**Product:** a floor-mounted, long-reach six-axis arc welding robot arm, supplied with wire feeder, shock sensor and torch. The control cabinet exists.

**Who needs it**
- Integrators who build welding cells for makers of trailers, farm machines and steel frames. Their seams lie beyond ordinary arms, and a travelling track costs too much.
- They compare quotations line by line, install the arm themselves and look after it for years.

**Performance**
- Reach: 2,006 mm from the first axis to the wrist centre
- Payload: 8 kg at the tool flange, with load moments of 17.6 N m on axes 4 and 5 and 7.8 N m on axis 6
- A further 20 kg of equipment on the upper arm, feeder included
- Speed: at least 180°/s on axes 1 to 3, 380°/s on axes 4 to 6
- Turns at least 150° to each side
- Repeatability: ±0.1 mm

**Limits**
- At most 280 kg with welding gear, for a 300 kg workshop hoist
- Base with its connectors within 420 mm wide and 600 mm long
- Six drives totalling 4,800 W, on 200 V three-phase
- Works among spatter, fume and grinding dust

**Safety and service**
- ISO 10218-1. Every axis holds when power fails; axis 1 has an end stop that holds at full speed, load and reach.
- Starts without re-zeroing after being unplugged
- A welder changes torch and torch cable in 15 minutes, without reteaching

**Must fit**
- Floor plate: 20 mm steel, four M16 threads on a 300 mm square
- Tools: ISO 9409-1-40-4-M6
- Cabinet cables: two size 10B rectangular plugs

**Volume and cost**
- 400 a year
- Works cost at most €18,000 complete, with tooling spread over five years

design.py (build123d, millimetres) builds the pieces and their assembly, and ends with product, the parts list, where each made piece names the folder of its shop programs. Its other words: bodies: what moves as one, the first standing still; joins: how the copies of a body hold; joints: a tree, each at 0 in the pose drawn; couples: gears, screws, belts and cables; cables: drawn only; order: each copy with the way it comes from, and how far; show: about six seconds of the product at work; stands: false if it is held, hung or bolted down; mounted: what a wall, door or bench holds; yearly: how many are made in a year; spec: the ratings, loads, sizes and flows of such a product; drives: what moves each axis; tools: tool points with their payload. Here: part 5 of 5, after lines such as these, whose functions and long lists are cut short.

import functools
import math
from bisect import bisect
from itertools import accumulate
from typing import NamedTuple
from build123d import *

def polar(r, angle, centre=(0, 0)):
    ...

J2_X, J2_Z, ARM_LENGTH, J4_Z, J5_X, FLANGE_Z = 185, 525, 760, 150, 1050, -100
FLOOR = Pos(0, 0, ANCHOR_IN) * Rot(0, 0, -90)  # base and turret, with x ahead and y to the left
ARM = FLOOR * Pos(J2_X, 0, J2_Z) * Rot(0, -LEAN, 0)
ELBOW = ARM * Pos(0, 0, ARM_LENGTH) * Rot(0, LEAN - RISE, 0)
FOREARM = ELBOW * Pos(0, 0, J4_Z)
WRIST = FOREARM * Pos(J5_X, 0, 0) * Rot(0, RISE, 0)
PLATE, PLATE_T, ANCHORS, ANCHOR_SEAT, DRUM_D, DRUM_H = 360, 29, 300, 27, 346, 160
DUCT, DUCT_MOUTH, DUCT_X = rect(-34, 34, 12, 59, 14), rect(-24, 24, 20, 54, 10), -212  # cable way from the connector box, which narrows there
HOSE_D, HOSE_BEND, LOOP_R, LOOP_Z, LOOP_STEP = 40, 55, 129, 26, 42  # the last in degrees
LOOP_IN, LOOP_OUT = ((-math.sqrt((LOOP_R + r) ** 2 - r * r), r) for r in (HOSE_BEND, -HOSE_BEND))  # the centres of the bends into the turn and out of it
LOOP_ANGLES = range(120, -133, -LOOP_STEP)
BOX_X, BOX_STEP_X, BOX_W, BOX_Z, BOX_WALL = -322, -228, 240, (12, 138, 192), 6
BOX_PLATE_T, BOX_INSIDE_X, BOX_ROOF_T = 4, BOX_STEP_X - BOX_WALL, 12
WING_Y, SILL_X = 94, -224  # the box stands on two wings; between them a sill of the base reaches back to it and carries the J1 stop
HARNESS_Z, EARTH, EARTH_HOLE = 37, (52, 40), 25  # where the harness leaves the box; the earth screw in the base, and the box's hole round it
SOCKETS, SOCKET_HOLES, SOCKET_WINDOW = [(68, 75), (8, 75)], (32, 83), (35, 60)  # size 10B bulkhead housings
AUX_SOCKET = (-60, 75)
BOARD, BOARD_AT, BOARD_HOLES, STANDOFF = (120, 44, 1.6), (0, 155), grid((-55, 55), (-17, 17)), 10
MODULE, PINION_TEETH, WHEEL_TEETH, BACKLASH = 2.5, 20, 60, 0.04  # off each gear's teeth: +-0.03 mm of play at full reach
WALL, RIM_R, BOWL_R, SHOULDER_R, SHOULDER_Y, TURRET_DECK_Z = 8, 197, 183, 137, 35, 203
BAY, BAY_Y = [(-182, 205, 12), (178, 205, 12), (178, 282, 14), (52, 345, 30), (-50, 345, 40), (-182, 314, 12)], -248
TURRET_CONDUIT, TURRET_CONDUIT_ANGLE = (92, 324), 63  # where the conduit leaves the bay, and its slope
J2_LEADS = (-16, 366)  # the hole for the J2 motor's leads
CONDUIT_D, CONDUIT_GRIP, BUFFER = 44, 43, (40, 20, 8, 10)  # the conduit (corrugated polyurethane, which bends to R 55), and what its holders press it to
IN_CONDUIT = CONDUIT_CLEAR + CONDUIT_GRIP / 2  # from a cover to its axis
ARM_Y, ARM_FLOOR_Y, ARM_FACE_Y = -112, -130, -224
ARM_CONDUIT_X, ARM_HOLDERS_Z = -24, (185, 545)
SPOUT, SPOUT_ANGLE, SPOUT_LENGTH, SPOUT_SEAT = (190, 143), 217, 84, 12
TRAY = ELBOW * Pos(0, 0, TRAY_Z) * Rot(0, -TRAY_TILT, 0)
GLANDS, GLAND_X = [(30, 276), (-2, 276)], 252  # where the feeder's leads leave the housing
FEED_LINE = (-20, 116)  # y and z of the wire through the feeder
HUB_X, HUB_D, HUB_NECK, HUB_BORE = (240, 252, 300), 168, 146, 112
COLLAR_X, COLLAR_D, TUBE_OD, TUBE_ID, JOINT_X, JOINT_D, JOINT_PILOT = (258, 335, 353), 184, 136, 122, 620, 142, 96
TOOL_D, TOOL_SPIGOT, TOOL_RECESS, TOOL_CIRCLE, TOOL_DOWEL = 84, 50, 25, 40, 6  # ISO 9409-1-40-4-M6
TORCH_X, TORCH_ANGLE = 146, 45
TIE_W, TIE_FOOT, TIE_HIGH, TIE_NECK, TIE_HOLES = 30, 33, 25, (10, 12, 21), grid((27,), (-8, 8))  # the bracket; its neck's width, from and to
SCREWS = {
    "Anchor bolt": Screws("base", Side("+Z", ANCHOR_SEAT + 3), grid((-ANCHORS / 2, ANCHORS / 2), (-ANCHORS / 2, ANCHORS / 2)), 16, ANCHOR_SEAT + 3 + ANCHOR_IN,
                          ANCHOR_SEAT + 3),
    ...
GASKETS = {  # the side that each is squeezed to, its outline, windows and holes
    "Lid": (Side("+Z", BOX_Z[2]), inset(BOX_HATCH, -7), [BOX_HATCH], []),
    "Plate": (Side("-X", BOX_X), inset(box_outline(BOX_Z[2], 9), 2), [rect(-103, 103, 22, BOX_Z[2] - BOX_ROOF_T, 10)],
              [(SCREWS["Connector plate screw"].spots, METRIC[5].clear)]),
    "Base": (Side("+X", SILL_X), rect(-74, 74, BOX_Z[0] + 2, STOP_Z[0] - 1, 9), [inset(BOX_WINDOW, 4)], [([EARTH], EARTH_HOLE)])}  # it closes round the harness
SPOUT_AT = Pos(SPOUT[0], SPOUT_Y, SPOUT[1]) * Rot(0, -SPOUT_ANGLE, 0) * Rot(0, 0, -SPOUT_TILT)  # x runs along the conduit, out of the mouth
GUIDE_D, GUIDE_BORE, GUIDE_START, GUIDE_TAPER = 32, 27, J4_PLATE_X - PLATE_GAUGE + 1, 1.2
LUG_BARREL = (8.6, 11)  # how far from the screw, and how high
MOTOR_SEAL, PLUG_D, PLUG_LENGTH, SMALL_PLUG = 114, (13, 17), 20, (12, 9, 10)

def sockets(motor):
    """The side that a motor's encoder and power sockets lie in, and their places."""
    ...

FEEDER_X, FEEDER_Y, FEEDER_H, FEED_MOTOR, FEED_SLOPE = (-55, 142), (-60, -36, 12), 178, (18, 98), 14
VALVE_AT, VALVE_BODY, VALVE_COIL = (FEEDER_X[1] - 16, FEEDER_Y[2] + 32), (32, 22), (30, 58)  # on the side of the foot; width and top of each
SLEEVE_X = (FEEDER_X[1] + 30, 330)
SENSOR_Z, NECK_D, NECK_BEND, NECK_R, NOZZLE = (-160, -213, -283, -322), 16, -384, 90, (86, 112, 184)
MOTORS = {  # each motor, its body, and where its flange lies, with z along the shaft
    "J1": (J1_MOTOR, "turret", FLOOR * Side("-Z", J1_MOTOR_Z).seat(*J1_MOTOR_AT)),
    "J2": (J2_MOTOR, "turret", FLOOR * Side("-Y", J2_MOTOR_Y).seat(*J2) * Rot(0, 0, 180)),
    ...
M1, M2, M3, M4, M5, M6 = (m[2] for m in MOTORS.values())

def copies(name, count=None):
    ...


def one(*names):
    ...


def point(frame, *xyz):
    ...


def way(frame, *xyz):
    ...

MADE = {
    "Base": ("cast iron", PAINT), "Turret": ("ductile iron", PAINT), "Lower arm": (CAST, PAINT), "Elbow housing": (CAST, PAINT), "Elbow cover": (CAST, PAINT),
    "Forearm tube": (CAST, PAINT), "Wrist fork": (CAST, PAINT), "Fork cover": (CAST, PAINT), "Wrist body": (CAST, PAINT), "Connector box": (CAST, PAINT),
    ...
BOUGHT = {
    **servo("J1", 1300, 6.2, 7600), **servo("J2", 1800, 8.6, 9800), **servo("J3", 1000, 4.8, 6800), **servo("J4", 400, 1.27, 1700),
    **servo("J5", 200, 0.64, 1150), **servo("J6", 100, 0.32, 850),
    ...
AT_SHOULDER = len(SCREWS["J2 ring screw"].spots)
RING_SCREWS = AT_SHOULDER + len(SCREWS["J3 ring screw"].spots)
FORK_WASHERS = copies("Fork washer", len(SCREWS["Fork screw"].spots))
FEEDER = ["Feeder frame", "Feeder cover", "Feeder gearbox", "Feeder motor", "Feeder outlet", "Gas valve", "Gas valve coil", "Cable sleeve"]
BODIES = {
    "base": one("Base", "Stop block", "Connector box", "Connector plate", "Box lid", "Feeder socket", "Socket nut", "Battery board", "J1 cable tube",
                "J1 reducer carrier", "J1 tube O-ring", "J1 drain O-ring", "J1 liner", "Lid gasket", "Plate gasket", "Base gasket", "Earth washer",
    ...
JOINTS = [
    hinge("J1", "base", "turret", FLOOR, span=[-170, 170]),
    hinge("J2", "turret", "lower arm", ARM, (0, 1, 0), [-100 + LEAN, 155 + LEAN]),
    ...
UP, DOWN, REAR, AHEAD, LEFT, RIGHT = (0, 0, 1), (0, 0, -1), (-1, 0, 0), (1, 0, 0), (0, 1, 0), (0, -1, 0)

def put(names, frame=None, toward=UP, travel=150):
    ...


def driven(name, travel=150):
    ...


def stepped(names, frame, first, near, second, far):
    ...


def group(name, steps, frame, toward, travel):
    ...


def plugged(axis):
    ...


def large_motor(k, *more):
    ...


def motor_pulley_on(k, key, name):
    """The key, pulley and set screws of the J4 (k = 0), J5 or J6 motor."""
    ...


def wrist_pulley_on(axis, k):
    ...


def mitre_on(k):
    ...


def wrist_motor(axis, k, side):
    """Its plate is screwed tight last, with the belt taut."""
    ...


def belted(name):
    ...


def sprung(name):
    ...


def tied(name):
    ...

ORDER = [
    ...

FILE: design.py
    *group("elbow", [
        put("Elbow housing"),
        *group("J3 reducer", [put(["J3 reducer case", "J3 reducer carrier"]), put("Arm dowel-2", ELBOW, RIGHT), sprung("J3 case O-ring")], ELBOW, RIGHT, 150),
        driven("J3 case screw"), put("J3 output O-ring", ELBOW, RIGHT), put("Buffer-4", ELBOW, REAR),
        *group("J4 reducer", [put(["J4 reducer case", "J4 reducer output", "J4 wave generator"]), put("J4 input pulley", ELBOW, REAR, 40),
                              driven("J4 pulley screw")], ELBOW, AHEAD, 150),
        driven("J4 case screw"), belted("J4 belt"), put("J4 motor plate", ELBOW, REAR, 300),
        *group("J4 drive", [put(["J4 motor", "J4 rotor"]), plugged("J4"), *motor_pulley_on(0, "J4 key", "J4 motor pulley")], ELBOW, REAR, 300),
        driven("J4 motor screw", 300), put("J4 tension cam", ELBOW, REAR, 300), driven("J4 cam screw", 300), driven("J4 plate screw", 300),
        stepped(one("J4 belt lid"), ELBOW, REAR, 40, UP, 200), driven("J4 lid screw", 300), *tied("Elbow"),
        *group("J3 drive", large_motor(3, put("J3 input gear", M3), put("Input gear screw-2", M3)), ELBOW, LEFT, 220), driven("J3 motor screw", 220),
        driven("J3 grease plug", 220)], FLOOR, LEFT, 200),
    put(copies("Ring washer", RING_SCREWS)[AT_SHOULDER:], ARM, RIGHT), driven("J3 ring screw"), driven("Arm grease plug"),
    put("J4 hub", FOREARM, AHEAD), driven("Hub screw"), put("J4 cable guide", FOREARM, AHEAD, 220), driven("Guide screw"),
    *group("forearm tube", [put("Forearm tube"), put("Fork dowel", FOREARM, AHEAD)], FOREARM, AHEAD, 150), driven("Collar screw", 400),
    *group("wrist", [
        put("Wrist fork"), put("Wrist body", WRIST, DOWN, 150),
        *group("J5 reducer", [put(["J5 reducer case", "J5 reducer output", "J5 wave generator"]), put(copies("Output dowel", 2), WRIST, RIGHT),
                              put("J5 output O-ring", WRIST, RIGHT)], FOREARM, LEFT, 80),
        driven("J5 case screw"), driven("J5 output screw"),
        *wrist_pulley_on("J5", 1),
        *group("J6 reducer", [put(["J6 reducer case", "J6 reducer output", "J6 wave generator"]), put("J6 case O-ring", WRIST),
                              *mitre_on(2), put(["Output dowel-3", "Output dowel-4"], WRIST, DOWN)], WRIST, DOWN, 120), driven("J6 case screw"),
        *group("cross drive", [
            put("Cross cartridge"), put(["Side bearing inner ring", "Side bearing outer ring"], WRIST, RIGHT), put("Cartridge O-ring", WRIST, LEFT),
            *group("cross shaft", [put("Cross shaft"), put(["Cross bearing inner ring-1", "Cross bearing outer ring-1"], WRIST, LEFT),
                                   put(["Cross bearing inner ring-2", "Cross bearing outer ring-2"], WRIST, RIGHT), put("Seal sleeve", WRIST, RIGHT),
                                   *mitre_on(1)], WRIST, LEFT, 80),
            put("Cross lip seal", WRIST, RIGHT)], WRIST, RIGHT, 80),
        driven("Cartridge screw"), driven("Wrist grease plug"), driven("Wrist drain plug", 40),  # the screws come last, so that the side bearing centres the cartridge
        *wrist_pulley_on("J6", 2), *wrist_motor("J5", 1, LEFT), *wrist_motor("J6", 2, RIGHT), *tied("Fork"),
        *group("tool flange", [put("Tool flange"), put("Tool dowel", WRIST, DOWN)], WRIST, DOWN, 150), driven("Flange screw")], FOREARM, AHEAD, 100),
    *(stepped([name], FOREARM, AHEAD, travel, (0, y, 0) if abs(y) > abs(z) else (0, 0, z), 60)
      for names, travel in ((FORK_WASHERS, 3), (copies("Fork screw"), 36)) for name, (y, z) in zip(names, SCREWS["Fork screw"].spots)),
    put("Fork cover-1", FOREARM, LEFT), driven("Left cover screw"), put("Fork cover-2", FOREARM, RIGHT), driven("Right cover screw"),
    put([*copies("Gland", 2), "Port cap"], ELBOW, AHEAD, 100), put("Elbow cover", ELBOW, RIGHT), driven("Elbow cover screw"),
    *group("arm cover", [put("Arm cover"), put(["Conduit holder-2", "Conduit holder-3"], ARM, LEFT), driven("Arm holder screw")], ARM, RIGHT, 100),
    driven("Arm cover screw"),
    *group("bay cover", [put("Bay cover"), put("Conduit holder-1", FLOOR, LEFT), driven("Bay holder screw")], FLOOR, RIGHT, 120), driven("Bay cover screw"),
    driven("Bay cover bolt"),
    put("Turret hood", FLOOR, UP, 100), driven("Hood rear screw", 60), driven("Hood front screw", 60),
    *group("wire feeder", [put("Feeder tray"), put("Cable hook", TRAY, DOWN), driven("Hook screw"), put(copies("Hook nut", 2), TRAY),
                           put(FEEDER, TRAY, UP, 200), driven("Feeder screw")], TRAY, UP, 150),
    driven("Tray screw"),
    *group("torch mount", [put("Torch adapter"), put("Torch dowel-1", WRIST, DOWN), put("Torch bracket", WRIST, DOWN), driven("Bracket screw")],
           WRIST, DOWN, 150), driven("Adapter screw"),
    *group("torch", [put(["Shock sensor", "Sensor boot", "Torch inlet", "Torch nut", "Torch neck", "Nozzle holder", "Nozzle"]),
                     put(copies("Torch dowel", 3)[1:], WRIST, REAR)], WRIST, AHEAD, 150), driven("Sensor screw")]

JOINS = [
    *([c, "Connector plate-1", "press"] for c in copies("Standoff", 4)),  # self-clinching
    # Each bearing has one ring pressed. The other slides in, with medium retaining compound, so that the bearing keeps its play and can be drawn again.
    [*one("J1 bearing outer ring", "Turret"), "glue"], [*one("Side bearing outer ring", "Wrist fork"), "glue"],
    *([c, "Cross cartridge-1", "glue"] for c in copies("Cross bearing outer ring", 2)),
    *([*one(a, b), "press"] for a, b in (("J1 lip seal", "Turret"), ("J1 bearing inner ring", "J1 centre gear"), ("J1 wheel", "J1 centre gear"),
                                         ("Side bearing inner ring", "Cross cartridge"), ("Cross lip seal", "Cross cartridge"), ("Tool dowel", "Tool flange"),
                                         ("J1 liner", "J1 cable tube"), ("Fork dowel", "Forearm tube"), ("Torch dowel", "Torch adapter"),
                                         ("Seal sleeve", "Cross shaft"), ("Arm dowel", "J2 reducer carrier"), ("Arm dowel-2", "J3 reducer carrier"))),
    *([c, "Cross shaft-1", "press"] for c in copies("Cross bearing inner ring", 2)),
    *([f"{name}-{k}", f"J{k} motor-1", "press"] for name in ("Motor lip seal", "Large plug", "Large encoder plug") for k in (1, 2, 3)),
    *([f"{name}-{k}", f"J{k + 3} motor-1", "press"] for name in ("Small plug", "Small encoder plug") for k in (1, 2, 3)),  # the plugs latch
    # The wrist's dowels slide into the outputs with high-strength retaining compound, so that no press bears on the crossed roller bearings.
    *([c, f"J{k // 2 + 5} reducer output-1", "glue"] for k, c in enumerate(copies("Output dowel", 4))),
    *([c, piece, "press"] for c, piece in zip(copies("Torch dowel", 3), one("Torch bracket", "Shock sensor", "Shock sensor"))),
    *([f"{name} gasket-1", "Connector box-1", "glue"] for name in GASKETS),
    *([tie, bracket, "tie"] for tie, bracket in zip(copies("Main tie", 2) + copies("Wrist tie", 2), copies("Tie bracket", 4))),
    *([rubber, plate, "glue"] for rubber, plate in zip(copies("Arm pad", 2), copies("Pad plate", 2))),
    ["Grommet-1", "Turret-1", "snap"]]


def couple(follows, drive, first, second, **more):
    return {"follows": follows, "drive": drive, "between": one(first, second), **more}


COUPLES = [
    couple("J1 input", "J1", "J1 centre gear", "J1 reducer carrier", ratio=-36.75, unit=True),
    couple("J1 motor", "J1 input", "J1 pinion", "J1 wheel", ratio=WHEEL_TEETH / PINION_TEETH),
    couple("J2 motor", "J2", "J2 input gear", "J2 reducer carrier", ratio=-145, unit=True),
    couple("J3 motor", "J3", "J3 input gear", "J3 reducer carrier", ratio=-105, unit=True),
    couple("J4 input", "J4", "J4 wave generator", "J4 reducer output", ratio=-30, unit=True),
    couple("J4 motor", "J4 input", "J4 motor pulley", "J4 input pulley", belt="J4 belt-1"),
    couple("J5 input", "J5", "J5 wave generator", "J5 reducer output", ratio=80, unit=True),
    couple("J5 motor", "J5 input", "Wrist motor pulley-1", "Wrist pulley-1", belt="J5 belt-1"),
    couple("J6 input", "J6", "J6 wave generator", "J6 reducer output", ratio=50, unit=True),
    couple("cross shaft", "J6 input", "Mitre gear-1", "Mitre gear-2", ratio=-1),
    couple("J6 motor", "cross shaft", "Wrist motor pulley-2", "Wrist pulley-2", belt="J6 belt-1")]  # this motor also turns once for each turn of J5
# At the joints: the motors' torque through their gearing, less a fifth to a third lost in it. The amplifiers hold J2's peak to its plug's current,
# and those of J3 to J6 to what their reducers bear at each start and stop. At full speed the motors turn 4130, 4950, 4460, 5630, 5730 and 5250 rpm.
# J4's sealed hollow reducer drags 1.1 N m at the start and 1.6 N m at speed: of the 3.2 N m that its belt brings, enough is left for 47 N m at the joint.
DRIVES = [{"joint": axis, "by": one(f"{axis} motor", f"{axis} rotor"), "rated": rated, "peak": peak, "speed": speed, "brake": True,
           **({"with": "J5"} if axis == "J6" else {})}
          for axis, rated, peak, speed in (("J1", 540, 1620, 225), ("J2", 1000, 2700, 205), ("J3", 400, 1030, 255), ("J4", 36, 100, 450), ("J5", 33, 51, 430),
                                           ("J6", 11, 23, 630))]


def course(*legs):
    """Points along a way as (body, place, direction), from legs of (body, frame, points); a point may bring its own direction."""
    spots = [(body, Vector(point(frame, *p[:3])), Vector(way(frame, *p[3])) if len(p) > 3 else None) for body, frame, points in legs for p in points]
    steps = [(b[1] - a[1]).normalized() for a, b in zip(spots, spots[1:])] or [None]
    return [(body, at, given or (before + after).normalized()) for (body, at, given), before, after in zip(spots, [steps[0], *steps], [*steps, steps[-1]])]


def laid(route, across, lay):
    """The course of one lead in a bundle: it keeps its place (across, up) beside the others, without twist."""
    out, before = [], route[0][2]
    across = (across - before * across.dot(before)).normalized()
    for body, at, along in route:
        across, before = across - (before + along) * (across.dot(along) / (1 + before.dot(along))), along
        out.append((body, at + across * lay[0] + along.cross(across) * lay[1], along))
    return out


def cable(d, finish, route):
    return {"d": d, "finish": finish, "through": [[body, [round(v, 2) for v in at], [round(v, 4) for v in along]] for body, at, along in route]}


def sloping(centre, angle, y, distances):
    """Points on a line in a plane of that y, with its direction."""
    dx, dz = polar(1, angle)
    return [(centre[0] + dx * s, y, centre[1] + dz * s, (dx, 0, dz)) for s in distances]


def into_plug(axis, k):
    motor, body, at = MOTORS[axis]
    side, spots = sockets(motor)
    return body, at, [(*side.spot(*spots[k], PLUG_LENGTH if motor.frame > 100 else SMALL_PLUG[2]), tuple(-side.normal))]


# Rails, all from the controller's cabinet, which holds their fuses, through the sockets on the base:
#   motors: 200 V three-phase from the six servo amplifiers; Power socket-1, one power lead to each motor
#     J1 to J3: 9.5, 14.3 and 8 A steady, 28.5, 39 and 21 A peak, on the 40 A poles; their back EMF at full speed is 165, 180 and 162 V
#     J4 to J6: 5, 3 and 2 A peak, on the 10 A poles
#   earth: from Power socket-1 to the earth screw in the base, and a core of each power lead to its motor's frame
#   brakes: 24 V, 0.9 A (J1 to J3) and 0.3 A (J4 to J6), from the cabinet's brake outputs; two cores of each power lead, which cross to Signal socket-1
#   encoders: 5 V, 0.1 A each, to the amplifiers' serial inputs; Signal socket-1, one encoder lead to each motor; 3.6 V from the fused battery board keeps their counts
#   wire feeder and its gas valve: 42 V, 4 A, from the welding power source; Feeder socket-1, the black feeder lead
#   shock sensor: 24 V, 10 mA, to the safety input; Feeder socket-1, the white lead to the feeder, then along the torch cable
#   the stop buttons are on the cabinet and its pendant: they open the contactors ahead of the amplifiers, and the brakes drop
# Welding current, gas and wire reach the feeder from the power source and reel over the cable hook, and run on inside the torch cable; none passes through the arm.
# The wrist's four leads part at plugs behind the elbow cover, so that a new J4 belt can be passed over them; they are drawn unbroken
SHEATH = "#2b2224 rubber"
LOWER_CONDUIT = [("turret", FLOOR, [*sloping(TURRET_CONDUIT, TURRET_CONDUIT_ANGLE, BAY_Y + IN_CONDUIT, (-50, 10)), (192, -238, 490)]),
                 ("lower arm", ARM, [(ARM_CONDUIT_X, ARM_FACE_Y + IN_CONDUIT, z, UP) for z in (150, 205)])]
UPPER_CONDUIT = [("lower arm", ARM, [*((ARM_CONDUIT_X, ARM_FACE_Y + IN_CONDUIT, z, UP) for z in (525, 590)), (-20, -212, 754)]),
                 ("elbow", ELBOW * SPOUT_AT, [(x, 0, 0, REAR) for x in (SPOUT_LENGTH, 50)])]


def circling(centre, r, angle, z, hand=-1, fall=0):
    """A point on a level circle, with its direction."""
    return (*polar(r, angle, centre), z, (*polar(1, angle + 90 * hand), -fall))


LOOP_FALL = (HARNESS_Z - LOOP_Z) / 150
HOSE_WAY = [(DUCT_X + 2, 0, HARNESS_Z, AHEAD), circling(LOOP_IN, HOSE_BEND, -90, HARNESS_Z - 2, 1, LOOP_FALL),
            circling(LOOP_IN, HOSE_BEND, math.degrees(math.atan(LOOP_IN[1] / LOOP_IN[0])), LOOP_Z + 3, 1, LOOP_FALL),
            *(circling((0, 0), LOOP_R, a, LOOP_Z) for a in LOOP_ANGLES), *(circling(LOOP_OUT, HOSE_BEND, a, LOOP_Z) for a in (180, 90))]
RISER_X, RISER_R = 3, 34  # the bend up into the cable tube
BASE_WAY = [(BOX_INSIDE_X - TIE_NECK[2], 0, HARNESS_Z, AHEAD), *HOSE_WAY, (RISER_X - RISER_R, 0, LOOP_Z, AHEAD), (RISER_X, 0, LOOP_Z + RISER_R, UP)]
HARNESS = course(
    ("base", FLOOR, BASE_WAY),
    ("turret", FLOOR, [(0, 0, TURRET_DECK_Z + TIE_NECK[2], UP), (0, -55, 279, RIGHT), (-12, -150, 256), (22, -216, 243)]), *LOWER_CONDUIT, *UPPER_CONDUIT,
    ("elbow", ELBOW, [(188, -158, 165), (206, -126, 222), (198, -82, 260), (156, -56, 264, REAR), (124, -56, 264, REAR)]))
AT_TURRET = len(BASE_WAY) + 1  # so many of its points lead up to the turret's tie
COIL_X, COIL_R, COIL_PITCH = 330, 36, 90  # two loose turns in the forearm, which open and close by half a turn with J4
COIL = [(COIL_X + COIL_PITCH * k / 4, *polar(COIL_R, 90 * k), (COIL_PITCH, *polar(2 * math.pi * COIL_R, 90 * k + 90))) for k in range(9)]
COIL_IN, COIL_OUT = ((COIL[k][0] + 30 * s, COIL_R / 2, s * COIL_R / 2) for k, s in ((0, -1), (-1, 1)))
WRIST_WAY = course(("elbow", ELBOW, [(66, -52, 244), (38, -34, 198), (58, -10, 159), (GUIDE_START - TIE_HIGH, 0, J4_Z, AHEAD)]),
                   ("forearm", FOREARM, [(HUB_X[1] + 10, 0, 0, AHEAD), COIL_IN, *COIL, COIL_OUT, (JOINT_X - TIE_HIGH - 5, 0, 0, AHEAD), (JOINT_X, 0, 0, AHEAD)]))


def lead(d, start, lay, points, *legs, finish="black rubber", onward=None):
    """From a socket along so many points of the harness, then on its own."""
    trunk = laid(HARNESS[:points], Vector(way(FLOOR, *LEFT)), lay) + (laid(WRIST_WAY, Vector(way(ELBOW, *LEFT)), onward) if onward else [])
    tail = course((trunk[-1][0], Location(), [tuple(trunk[-1][1])]), *legs)[1:]
    (_, pin_at, ahead), = plug = course(("base", FLOOR, [(*start, AHEAD)]))
    chord = (trunk[0][1] - pin_at).normalized()
    swerve = ("base", (pin_at + trunk[0][1]) / 2, chord * (2 * chord.dot(ahead)) - ahead)  # two equal arcs lead to the tie
    return cable(d, finish, [*plug, swerve, *trunk, *tail])


def pin(socket, row, column):
    y, z = SOCKETS[socket]
    return BOX_X - BOX_PLATE_T + 16, y + 12 * column - 6, z + 18 * row - 18


def to_motor(axis, k):
    """The last stretch of a motor's power (k = 1) or encoder (k = 0) lead."""
    step = 2 * k - 1
    return {"J1": [("turret", FLOOR, [(22 - 14 * k, 2 - 14 * k, 282 - 9 * k), (2 - 6 * k, 4 * k - 46, 332 - 12 * k)])],
            "J2": [("turret", FLOOR, [(-2, 22 + 8 * k, 308 - 8 * k), *((J2_LEADS[0], y, J2_LEADS[1] + 4.5 - 7 * k, LEFT) for y in (100, 132)),
                                      (26, 186 - 5 * k, 394 - 8 * k), (96, 168 - 16 * k, 454)])],
            "J3": [("elbow", ELBOW, [(50 - 6 * step, -36, 262 - 10 * k), (-16, 30, 232 - 14 * k), (-52, 104 - 12 * k, 160 - 12 * k), (-57, 119 - 18 * k, 84)])],
            "J4": [("elbow", ELBOW, [(76 + 8 * k, -62, 240 - 10 * k), (52 + 15 * k, -52, 196), (51 + 15 * k, -26, 180)])],
            "J5": [("forearm", FOREARM, [(690, 7 * step, -22)])],
            "J6": [("forearm", FOREARM, [(690, -7 * step, 22), (745, -7.5 * step, 35.5, AHEAD)])]}[axis] + [into_plug(axis, k)]


def to_feeder(k, d, lay, finish, reach):
    y, z = GLANDS[k]
    return lead(d, (BOX_X - BOX_PLATE_T + 14, AUX_SOCKET[0], AUX_SOCKET[1] + 8 * k - 4), lay, -3,
                ("elbow", ELBOW, [(200, -62, 268 + 8 * k), (203, y - 24, z), (GLAND_X - 18, y, z, AHEAD), (GLAND_X + 24, y, z, AHEAD),
                                  (GLAND_X + 24 + reach, y, z + reach, UP)]),
                ("elbow", TRAY, [(GLAND_X + 5, y - 10, 2 * reach - 70), (FEEDER_X[1], -24 * k, 20 + reach, REAR)]), finish=finish)


LEADS = {  # of each motor's encoder and power lead: diameter, place in the harness, and place in the forearm's bundle
    "J1": ((5, (-13, -6), None), (9, (-12.5, 2.5), None)), "J2": ((5, (13, -6), None), (9, (12.5, 2.5), None)),
    "J3": ((5, (-5.5, -5), None), (8, (0, 0), None)),
    "J4": ((5, (5.5, -5), None), (5, (0, -7.5), None)), "J5": ((5, (-5, 5.5), (-3, -3)), (5, (0, 7.5), (3, -3))),
    "J6": ((5, (5, 5.5), (3, 3)), (5, (5, 11), (-3, 3)))}
TORCH_CABLE = [("elbow", TRAY, [(SLEEVE_X[1], *FEED_LINE, AHEAD)]), ("elbow", FLOOR, [(-190, -16, 1780), (101, -8, 1906), (346, 0, 1987)]),
               ("flange", FLOOR, [(541, 0, 1943), (612, 0, 1860)]), ("flange", WRIST, [(TORCH_X, 0, SENSOR_Z[0] + 90, DOWN)])]
CABLES = [
    cable(CONDUIT_D, SHEATH, course(*LOWER_CONDUIT)), cable(CONDUIT_D, SHEATH, course(*UPPER_CONDUIT)), cable(22, SHEATH, course(*TORCH_CABLE)),
    cable(HOSE_D, SHEATH, course(("base", FLOOR, HOSE_WAY))),  # polyurethane, bore 36
    *(lead(d, pin(1 - k, n % 3, n // 3), lay, AT_TURRET if n < 2 else None, *to_motor(axis, k), onward=onward) for n, (axis, pair) in enumerate(LEADS.items())
      for k, (d, lay, onward) in enumerate(pair)),
    to_feeder(0, 6.5, (-5.5, 11.5), "black rubber", 48), to_feeder(1, 5, (-4, -11), "#ece8e2 rubber", 26),
    cable(7, SHEATH, course(("elbow", TRAY, [(FEEDER_X[1], FEED_LINE[0], FEED_LINE[1] - 32, AHEAD), (SLEEVE_X[1], FEED_LINE[0], FEED_LINE[1] - 24)]))
          + laid(course(*TORCH_CABLE)[1:-1], Vector(way(FLOOR, *LEFT)),
                 (0, -14.5)) + course(("flange", WRIST, [(TORCH_X - 22, 0, SENSOR_Z[0] + 80, DOWN), (TORCH_X - 22, 0, SENSOR_Z[0], DOWN)]))),
    cable(4.5, "#7fa832 rubber", course(("base", FLOOR, [(*pin(0, 2.4, 0.5), AHEAD), (-264, 76, 74, DOWN),
                                                         (SILL_X - LUG_BARREL[1], EARTH[0] + LUG_BARREL[0], EARTH[1], AHEAD)]))),  # earth
    cable(8, "black rubber", course(("elbow", TRAY, [(VALVE_AT[0] + 26, VALVE_AT[1], VALVE_BODY[1] / 2, AHEAD), (FEEDER_X[1] + 52, VALVE_AT[1] - 10, 50, UP),
                                                     (FEEDER_X[1], FEEDER_Y[2] - 8, FEED_LINE[1] - 20, REAR)]))),  # gas, from the valve to the torch connection
    cable(4, "black rubber", course(("elbow", TRAY, [(*VALVE_AT, VALVE_COIL[1], UP), (VALVE_AT[0], FEEDER_Y[2], VALVE_COIL[1] + 24, RIGHT)]))),  # the valve's coil
    cable(3, "black rubber", course(("base", FLOOR,
                                     [(BOX_X - BOX_PLATE_T + STANDOFF + 8, 42, BOARD_AT[1], AHEAD), (-286, 30, 130, DOWN), (*pin(1, 2.3, 0.5), REAR)])))]  # from the battery board

product = {
    "name": "Six-axis arc welding robot", "yearly": 400,
    "pieces": {**{n: {"folder": n.lower().replace(" ", "_"), "material": m, "finish": f} for n, (m, f) in MADE.items()}, **BOUGHT},
    "bodies": BODIES, "joins": JOINS, "joints": JOINTS, "couples": COUPLES, "drives": DRIVES, "cables": CABLES, "order": ORDER,
    "tools": [{"on": "Tool flange-1", "at": point(WRIST, 0, 0, FLANGE_Z), "payload_kg": 8}],
    "stands": False, "mounted": ["Base-1", *copies("Anchor bolt")],  # the floor plate that fills the 20 mm under the base is the user's and is left off
    "show": [{"move": {"J1": -20, "J2": 50, "J3": 7, "J4": 0, "J5": 88, "J6": 0}, "seconds": 1.2},
             {"move": {"J2": 51, "J3": 1, "J5": 96}, "seconds": 0.4},
             {"move": {"J1": 0, "J2": 43, "J3": -8, "J5": 96}, "seconds": 1, "steady": True},
             {"move": {"J1": 20, "J2": 51, "J3": 1, "J5": 96}, "seconds": 1, "steady": True},
             {"move": {"J1": 65, "J2": 60, "J3": 45, "J4": -80, "J5": 140, "J6": 120}, "seconds": 1.2},
             {"move": {"J1": 0, "J2": 0, "J3": 0, "J4": 0, "J5": 0, "J6": 0}, "seconds": 1.3}],
    "spec": {"grams": 247000, "volts": 200, "watts": 4800,
             "loads": [{"on": "Tool flange-1", "newtons": 80}, {"on": "Feeder tray-1", "newtons": 200, "at": point(TRAY, 40, -10, 0)},  # payload; equipment on the upper arm
                       *({"joint": axis, "newton_metres": moment} for axis, moment in (("J4", 17.6), ("J5", 17.6), ("J6", 7.8)))],
             "mates": [["Base-1", f"holes {ANCHORS}"], ["Tool flange-1", f"PCD {TOOL_CIRCLE}"]]}}
